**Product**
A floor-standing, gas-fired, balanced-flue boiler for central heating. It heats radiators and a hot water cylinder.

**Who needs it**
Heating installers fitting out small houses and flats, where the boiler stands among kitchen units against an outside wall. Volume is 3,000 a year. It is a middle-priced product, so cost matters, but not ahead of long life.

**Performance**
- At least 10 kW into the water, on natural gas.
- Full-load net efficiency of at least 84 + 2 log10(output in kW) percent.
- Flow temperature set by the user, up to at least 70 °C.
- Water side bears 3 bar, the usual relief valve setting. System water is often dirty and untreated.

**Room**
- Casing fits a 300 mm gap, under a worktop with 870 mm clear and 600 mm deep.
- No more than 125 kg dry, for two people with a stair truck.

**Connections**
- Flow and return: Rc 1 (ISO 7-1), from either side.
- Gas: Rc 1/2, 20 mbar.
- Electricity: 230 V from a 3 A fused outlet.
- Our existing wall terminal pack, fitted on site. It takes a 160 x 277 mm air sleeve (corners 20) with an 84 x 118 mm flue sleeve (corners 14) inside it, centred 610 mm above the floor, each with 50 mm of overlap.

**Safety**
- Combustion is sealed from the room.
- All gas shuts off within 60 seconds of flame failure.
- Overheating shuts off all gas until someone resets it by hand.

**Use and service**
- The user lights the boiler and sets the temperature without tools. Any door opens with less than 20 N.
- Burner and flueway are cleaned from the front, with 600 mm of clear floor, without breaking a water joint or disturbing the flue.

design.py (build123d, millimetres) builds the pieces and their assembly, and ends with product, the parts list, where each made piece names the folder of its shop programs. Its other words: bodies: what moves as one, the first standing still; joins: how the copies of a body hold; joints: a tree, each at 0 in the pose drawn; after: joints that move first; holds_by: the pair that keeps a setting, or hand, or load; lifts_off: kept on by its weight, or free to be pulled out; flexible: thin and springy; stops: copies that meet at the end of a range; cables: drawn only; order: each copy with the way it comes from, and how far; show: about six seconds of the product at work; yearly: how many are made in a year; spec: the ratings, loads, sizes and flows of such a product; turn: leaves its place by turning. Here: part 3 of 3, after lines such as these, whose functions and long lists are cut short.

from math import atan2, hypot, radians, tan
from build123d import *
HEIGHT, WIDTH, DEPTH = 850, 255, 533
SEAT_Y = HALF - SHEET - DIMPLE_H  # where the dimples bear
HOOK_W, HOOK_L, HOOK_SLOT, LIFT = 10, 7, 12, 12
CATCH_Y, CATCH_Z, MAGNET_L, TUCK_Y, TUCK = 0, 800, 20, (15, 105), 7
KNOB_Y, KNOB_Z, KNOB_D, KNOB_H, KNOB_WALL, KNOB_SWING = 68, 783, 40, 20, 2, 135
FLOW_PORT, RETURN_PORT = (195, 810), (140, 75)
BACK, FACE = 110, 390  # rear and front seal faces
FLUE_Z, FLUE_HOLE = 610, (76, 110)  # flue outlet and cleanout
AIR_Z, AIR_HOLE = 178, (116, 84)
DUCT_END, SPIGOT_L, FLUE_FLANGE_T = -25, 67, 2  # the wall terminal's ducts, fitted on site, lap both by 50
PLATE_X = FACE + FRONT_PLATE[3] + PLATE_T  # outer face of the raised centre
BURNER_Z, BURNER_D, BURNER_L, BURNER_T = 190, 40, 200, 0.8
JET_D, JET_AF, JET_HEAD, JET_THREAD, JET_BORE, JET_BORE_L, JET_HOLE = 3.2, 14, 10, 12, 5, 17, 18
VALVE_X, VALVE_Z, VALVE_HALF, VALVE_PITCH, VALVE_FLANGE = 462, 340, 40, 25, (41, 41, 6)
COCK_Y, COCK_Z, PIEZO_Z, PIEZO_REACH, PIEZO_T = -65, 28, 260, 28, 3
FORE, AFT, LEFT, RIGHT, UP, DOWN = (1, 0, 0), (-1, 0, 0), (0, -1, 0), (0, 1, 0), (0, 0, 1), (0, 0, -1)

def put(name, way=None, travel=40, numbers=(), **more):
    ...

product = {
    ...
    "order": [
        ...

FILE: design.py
        {"group": "inlet", "steps": [
            put("Inlet pipe"), put("Valve flange", RIGHT), put("@union", DOWN), put("Piezo bracket", FORE),
            {"put": ["Piezo-1", "Piezo button-1"], "from": UP, "travel": 50}, put("Piezo nut", DOWN), put("Piezo boot", DOWN),
            put("@cock", DOWN, 30)]},
        # The thermocouple and ignition leads are laid into the gasket before its plate is screwed down.
        {"group": "pilot line", "steps": [
            put("Pilot pipe"), put("Pilot sealing plate", along="Pilot pipe-1"), put("Pilot gasket", along="Pilot pipe-1"),
            put("Pilot pipe nut", UP, numbers=(1, 2))]},

        {"group": "burner unit", "steps": [
            put("Front plate"), put("Sightglass stud", AFT, numbers=(1, 2)), put("Sightglass gasket", FORE), put("Sightglass", FORE),
            put("Sightglass gasket", FORE, numbers=(2,)), put("Sightglass frame", FORE), put("Sightglass nut", FORE, numbers=(1, 2)),
            put("@burner", AFT), put("Manifold gasket", FORE), put("@manifold", FORE),
            put("Burner washer", FORE, 15, (1, 2, 3, 4)), put("Burner nut", FORE, 15, (1, 2, 3, 4)),
            put("O-ring", LEFT, numbers=(2,)), {"put": ["Gas valve-1", "Valve knob-1"], "from": LEFT, "travel": 100},
            put("Valve screw", RIGHT, 20, (5, 6, 7, 8)), put("O-ring", LEFT), put("@inlet", LEFT), put("Valve screw", LEFT, 20, (1, 2, 3, 4)),
            put("@pilot line", path=[(0, 0, -15), (220, 0, 0)]), put("Sealing plate screw", FORE, 20, (1, 2))]},
        put("Front plate seal", FORE), put("@burner unit", FORE, 260), put("Cover washer", FORE, 20, (1, 2)), put("Wing nut", FORE, 20, (1, 2)),
        put("Left side panel", LEFT), put("Side screw", LEFT, numbers=(1, 2, 3)),
        {"group": "right side", "steps": [put("Right side panel"), put("Cable clip", LEFT, numbers=(3, 4, 5)),
                                          put("Clip rivet", RIGHT, 10, (1, 2, 3))]},
        put("@right side", RIGHT), put("Side screw", RIGHT, numbers=(4, 5, 6)), put("Top peg screw", DOWN, 20, (1, 2)),
        put("Top panel", UP), put("Serrated washer", FORE, numbers=(3, 4)), put("Top screw", FORE, numbers=(1, 2)),
        put("Phial", FORE, 180, (2,)), put("Phial", FORE, 180), put("Split pin", path=[(0, 0, 30), (15, 0, 0), (0, 0, -15), (120, 0, 0)]),
        {"group": "door", "steps": [
            put("Door"), *[{"put": [f"Door leaf-{n}", f"Fixed leaf-{n}"], "path": [(0, 0, 10), (-50, 0, 0)]} for n in (1, 2)]]},
        {"group": "box", "steps": [
            put("Control box"), put("Earth stud", AFT), put("Serrated washer", FORE, 60), put("Earth nut", FORE, 60), put("Earth nut", FORE, 60, (2,)),
            put("Terminal strip", FORE, 60), put("Strip screw", FORE, 60, (1, 2)), put("Cable gland", DOWN, numbers=(1, 2)),
            put("Gland nut", numbers=(1, 2), path=[(0, 0, 12), (60, 0, 0)]), put("Grommet", LEFT),
            put("Fuse holder", LEFT), put("Fuse holder nut", RIGHT, 40)]},
        {"group": "knob", "steps": [put("Thermostat knob"), put("Knob ring", AFT)]},
        {"group": "controls", "steps": [
            put("Controls panel"), put("Earth stud", FORE, numbers=(2,)), put("Serrated washer", AFT, numbers=(2,)),
            put("Earth nut", AFT, numbers=(3,)), put("Earth nut", AFT, numbers=(4,)),
            {"put": ["Overheat thermostat-1", "Reset button-1"], "from": AFT, "travel": 30},
            {"put": ["Thermostat-1", "Thermostat spindle-1"], "from": AFT, "travel": 30}, put("Thermostat nut", FORE, numbers=(1, 2)), put("@knob", FORE),
            put("Magnet screw", AFT), put("Magnet nut", FORE), put("Magnet nut", FORE, numbers=(2,)), put("Door magnet", FORE),
            put("@box", AFT, 60), put("Box screw", FORE, numbers=(1, 2, 3, 4)), put("Control box cover", DOWN, 20), put("Box cover screw", DOWN)]},
        put("@controls", path=[(0, 0, -TUCK - 0.5), (100, 0, 0)]),
        put("Serrated washer", FORE, numbers=(5, 6)), put("Controls screw", FORE, numbers=(1, 2)),
        put("Capillary", numbers=(1, 2), in_place="threaded"),
        put("@door", FORE, 60), put("Hinge rivet", AFT, 10, (1, 2, 3, 4)),
        put("Grille", FORE), put("Serrated washer", FORE, numbers=(7, 8)), put("Grille screw", FORE, numbers=(1, 2)),
        put("Heat guard", FORE), put("Serrated washer", FORE, numbers=(9, 10)), put("Guard screw", FORE, numbers=(1, 2)),
        put("Front panel", path=[(0, 0, LIFT - 0.5), (60, 0, 0)]),
    ],

    "show": [
        {"move": {"pilot.slide": 5}, "seconds": 0.3}, {"move": {"spark": 5}, "seconds": 0.2}, {"move": {"spark": 0, "pilot.slide": 0}, "seconds": 0.3},
        {"move": {"door": 90}, "seconds": 1.4}, {"move": {"thermostat": -KNOB_SWING}, "seconds": 0.8},
        {"move": {"thermostat": 90}, "seconds": 1.4}, {"move": {"door": 0}, "seconds": 1.4},
    ],
    "spec": {
        # The side screws and clip rivets add 2 mm to the width
        "size": [DEPTH - DUCT_END, WIDTH + 2, HEIGHT], "grams": 100000, "volts": 230, "watts": 5,
        "mates": [["Heat exchanger-1", "G1"], ["Gas cock-1", "G1/2"]],
        "loads": [{"in": "Heat exchanger-1", "bar": 3}],
        "hot": {"Burner tube-1": 400, "Pilot burner-1": 400, "Burner venturi-1": 200, "Heat exchanger-1": 90,
                "Front plate-1": 200, "Cleanout cover-1": 200, "Flue duct-1": 225},
        "flows": [
            {"of": "water", "bar": 3, "bore": 25, "in": (RETURN_PORT[0], 3 - SEAT_Y, RETURN_PORT[1]), "out": (FLOW_PORT[0], 3 - SEAT_Y, FLOW_PORT[1])},
            {"of": "gas", "bar": 0.02, "bore": 3, "in": (VALVE_X - 39, COCK_Y, COCK_Z), "out": (PLATE_X - JET_HEAD + 1, 0, BURNER_Z)},
            # Air and flue gas, from the exchanger's inlet to its outlet; 30 gaps between the fins share the flow.
            {"of": "air", "bar": 0, "bore": 10, "in": (BACK + 8, 0, AIR_Z), "out": (BACK + 8, 0, FLUE_Z)},
        ],
    },
}
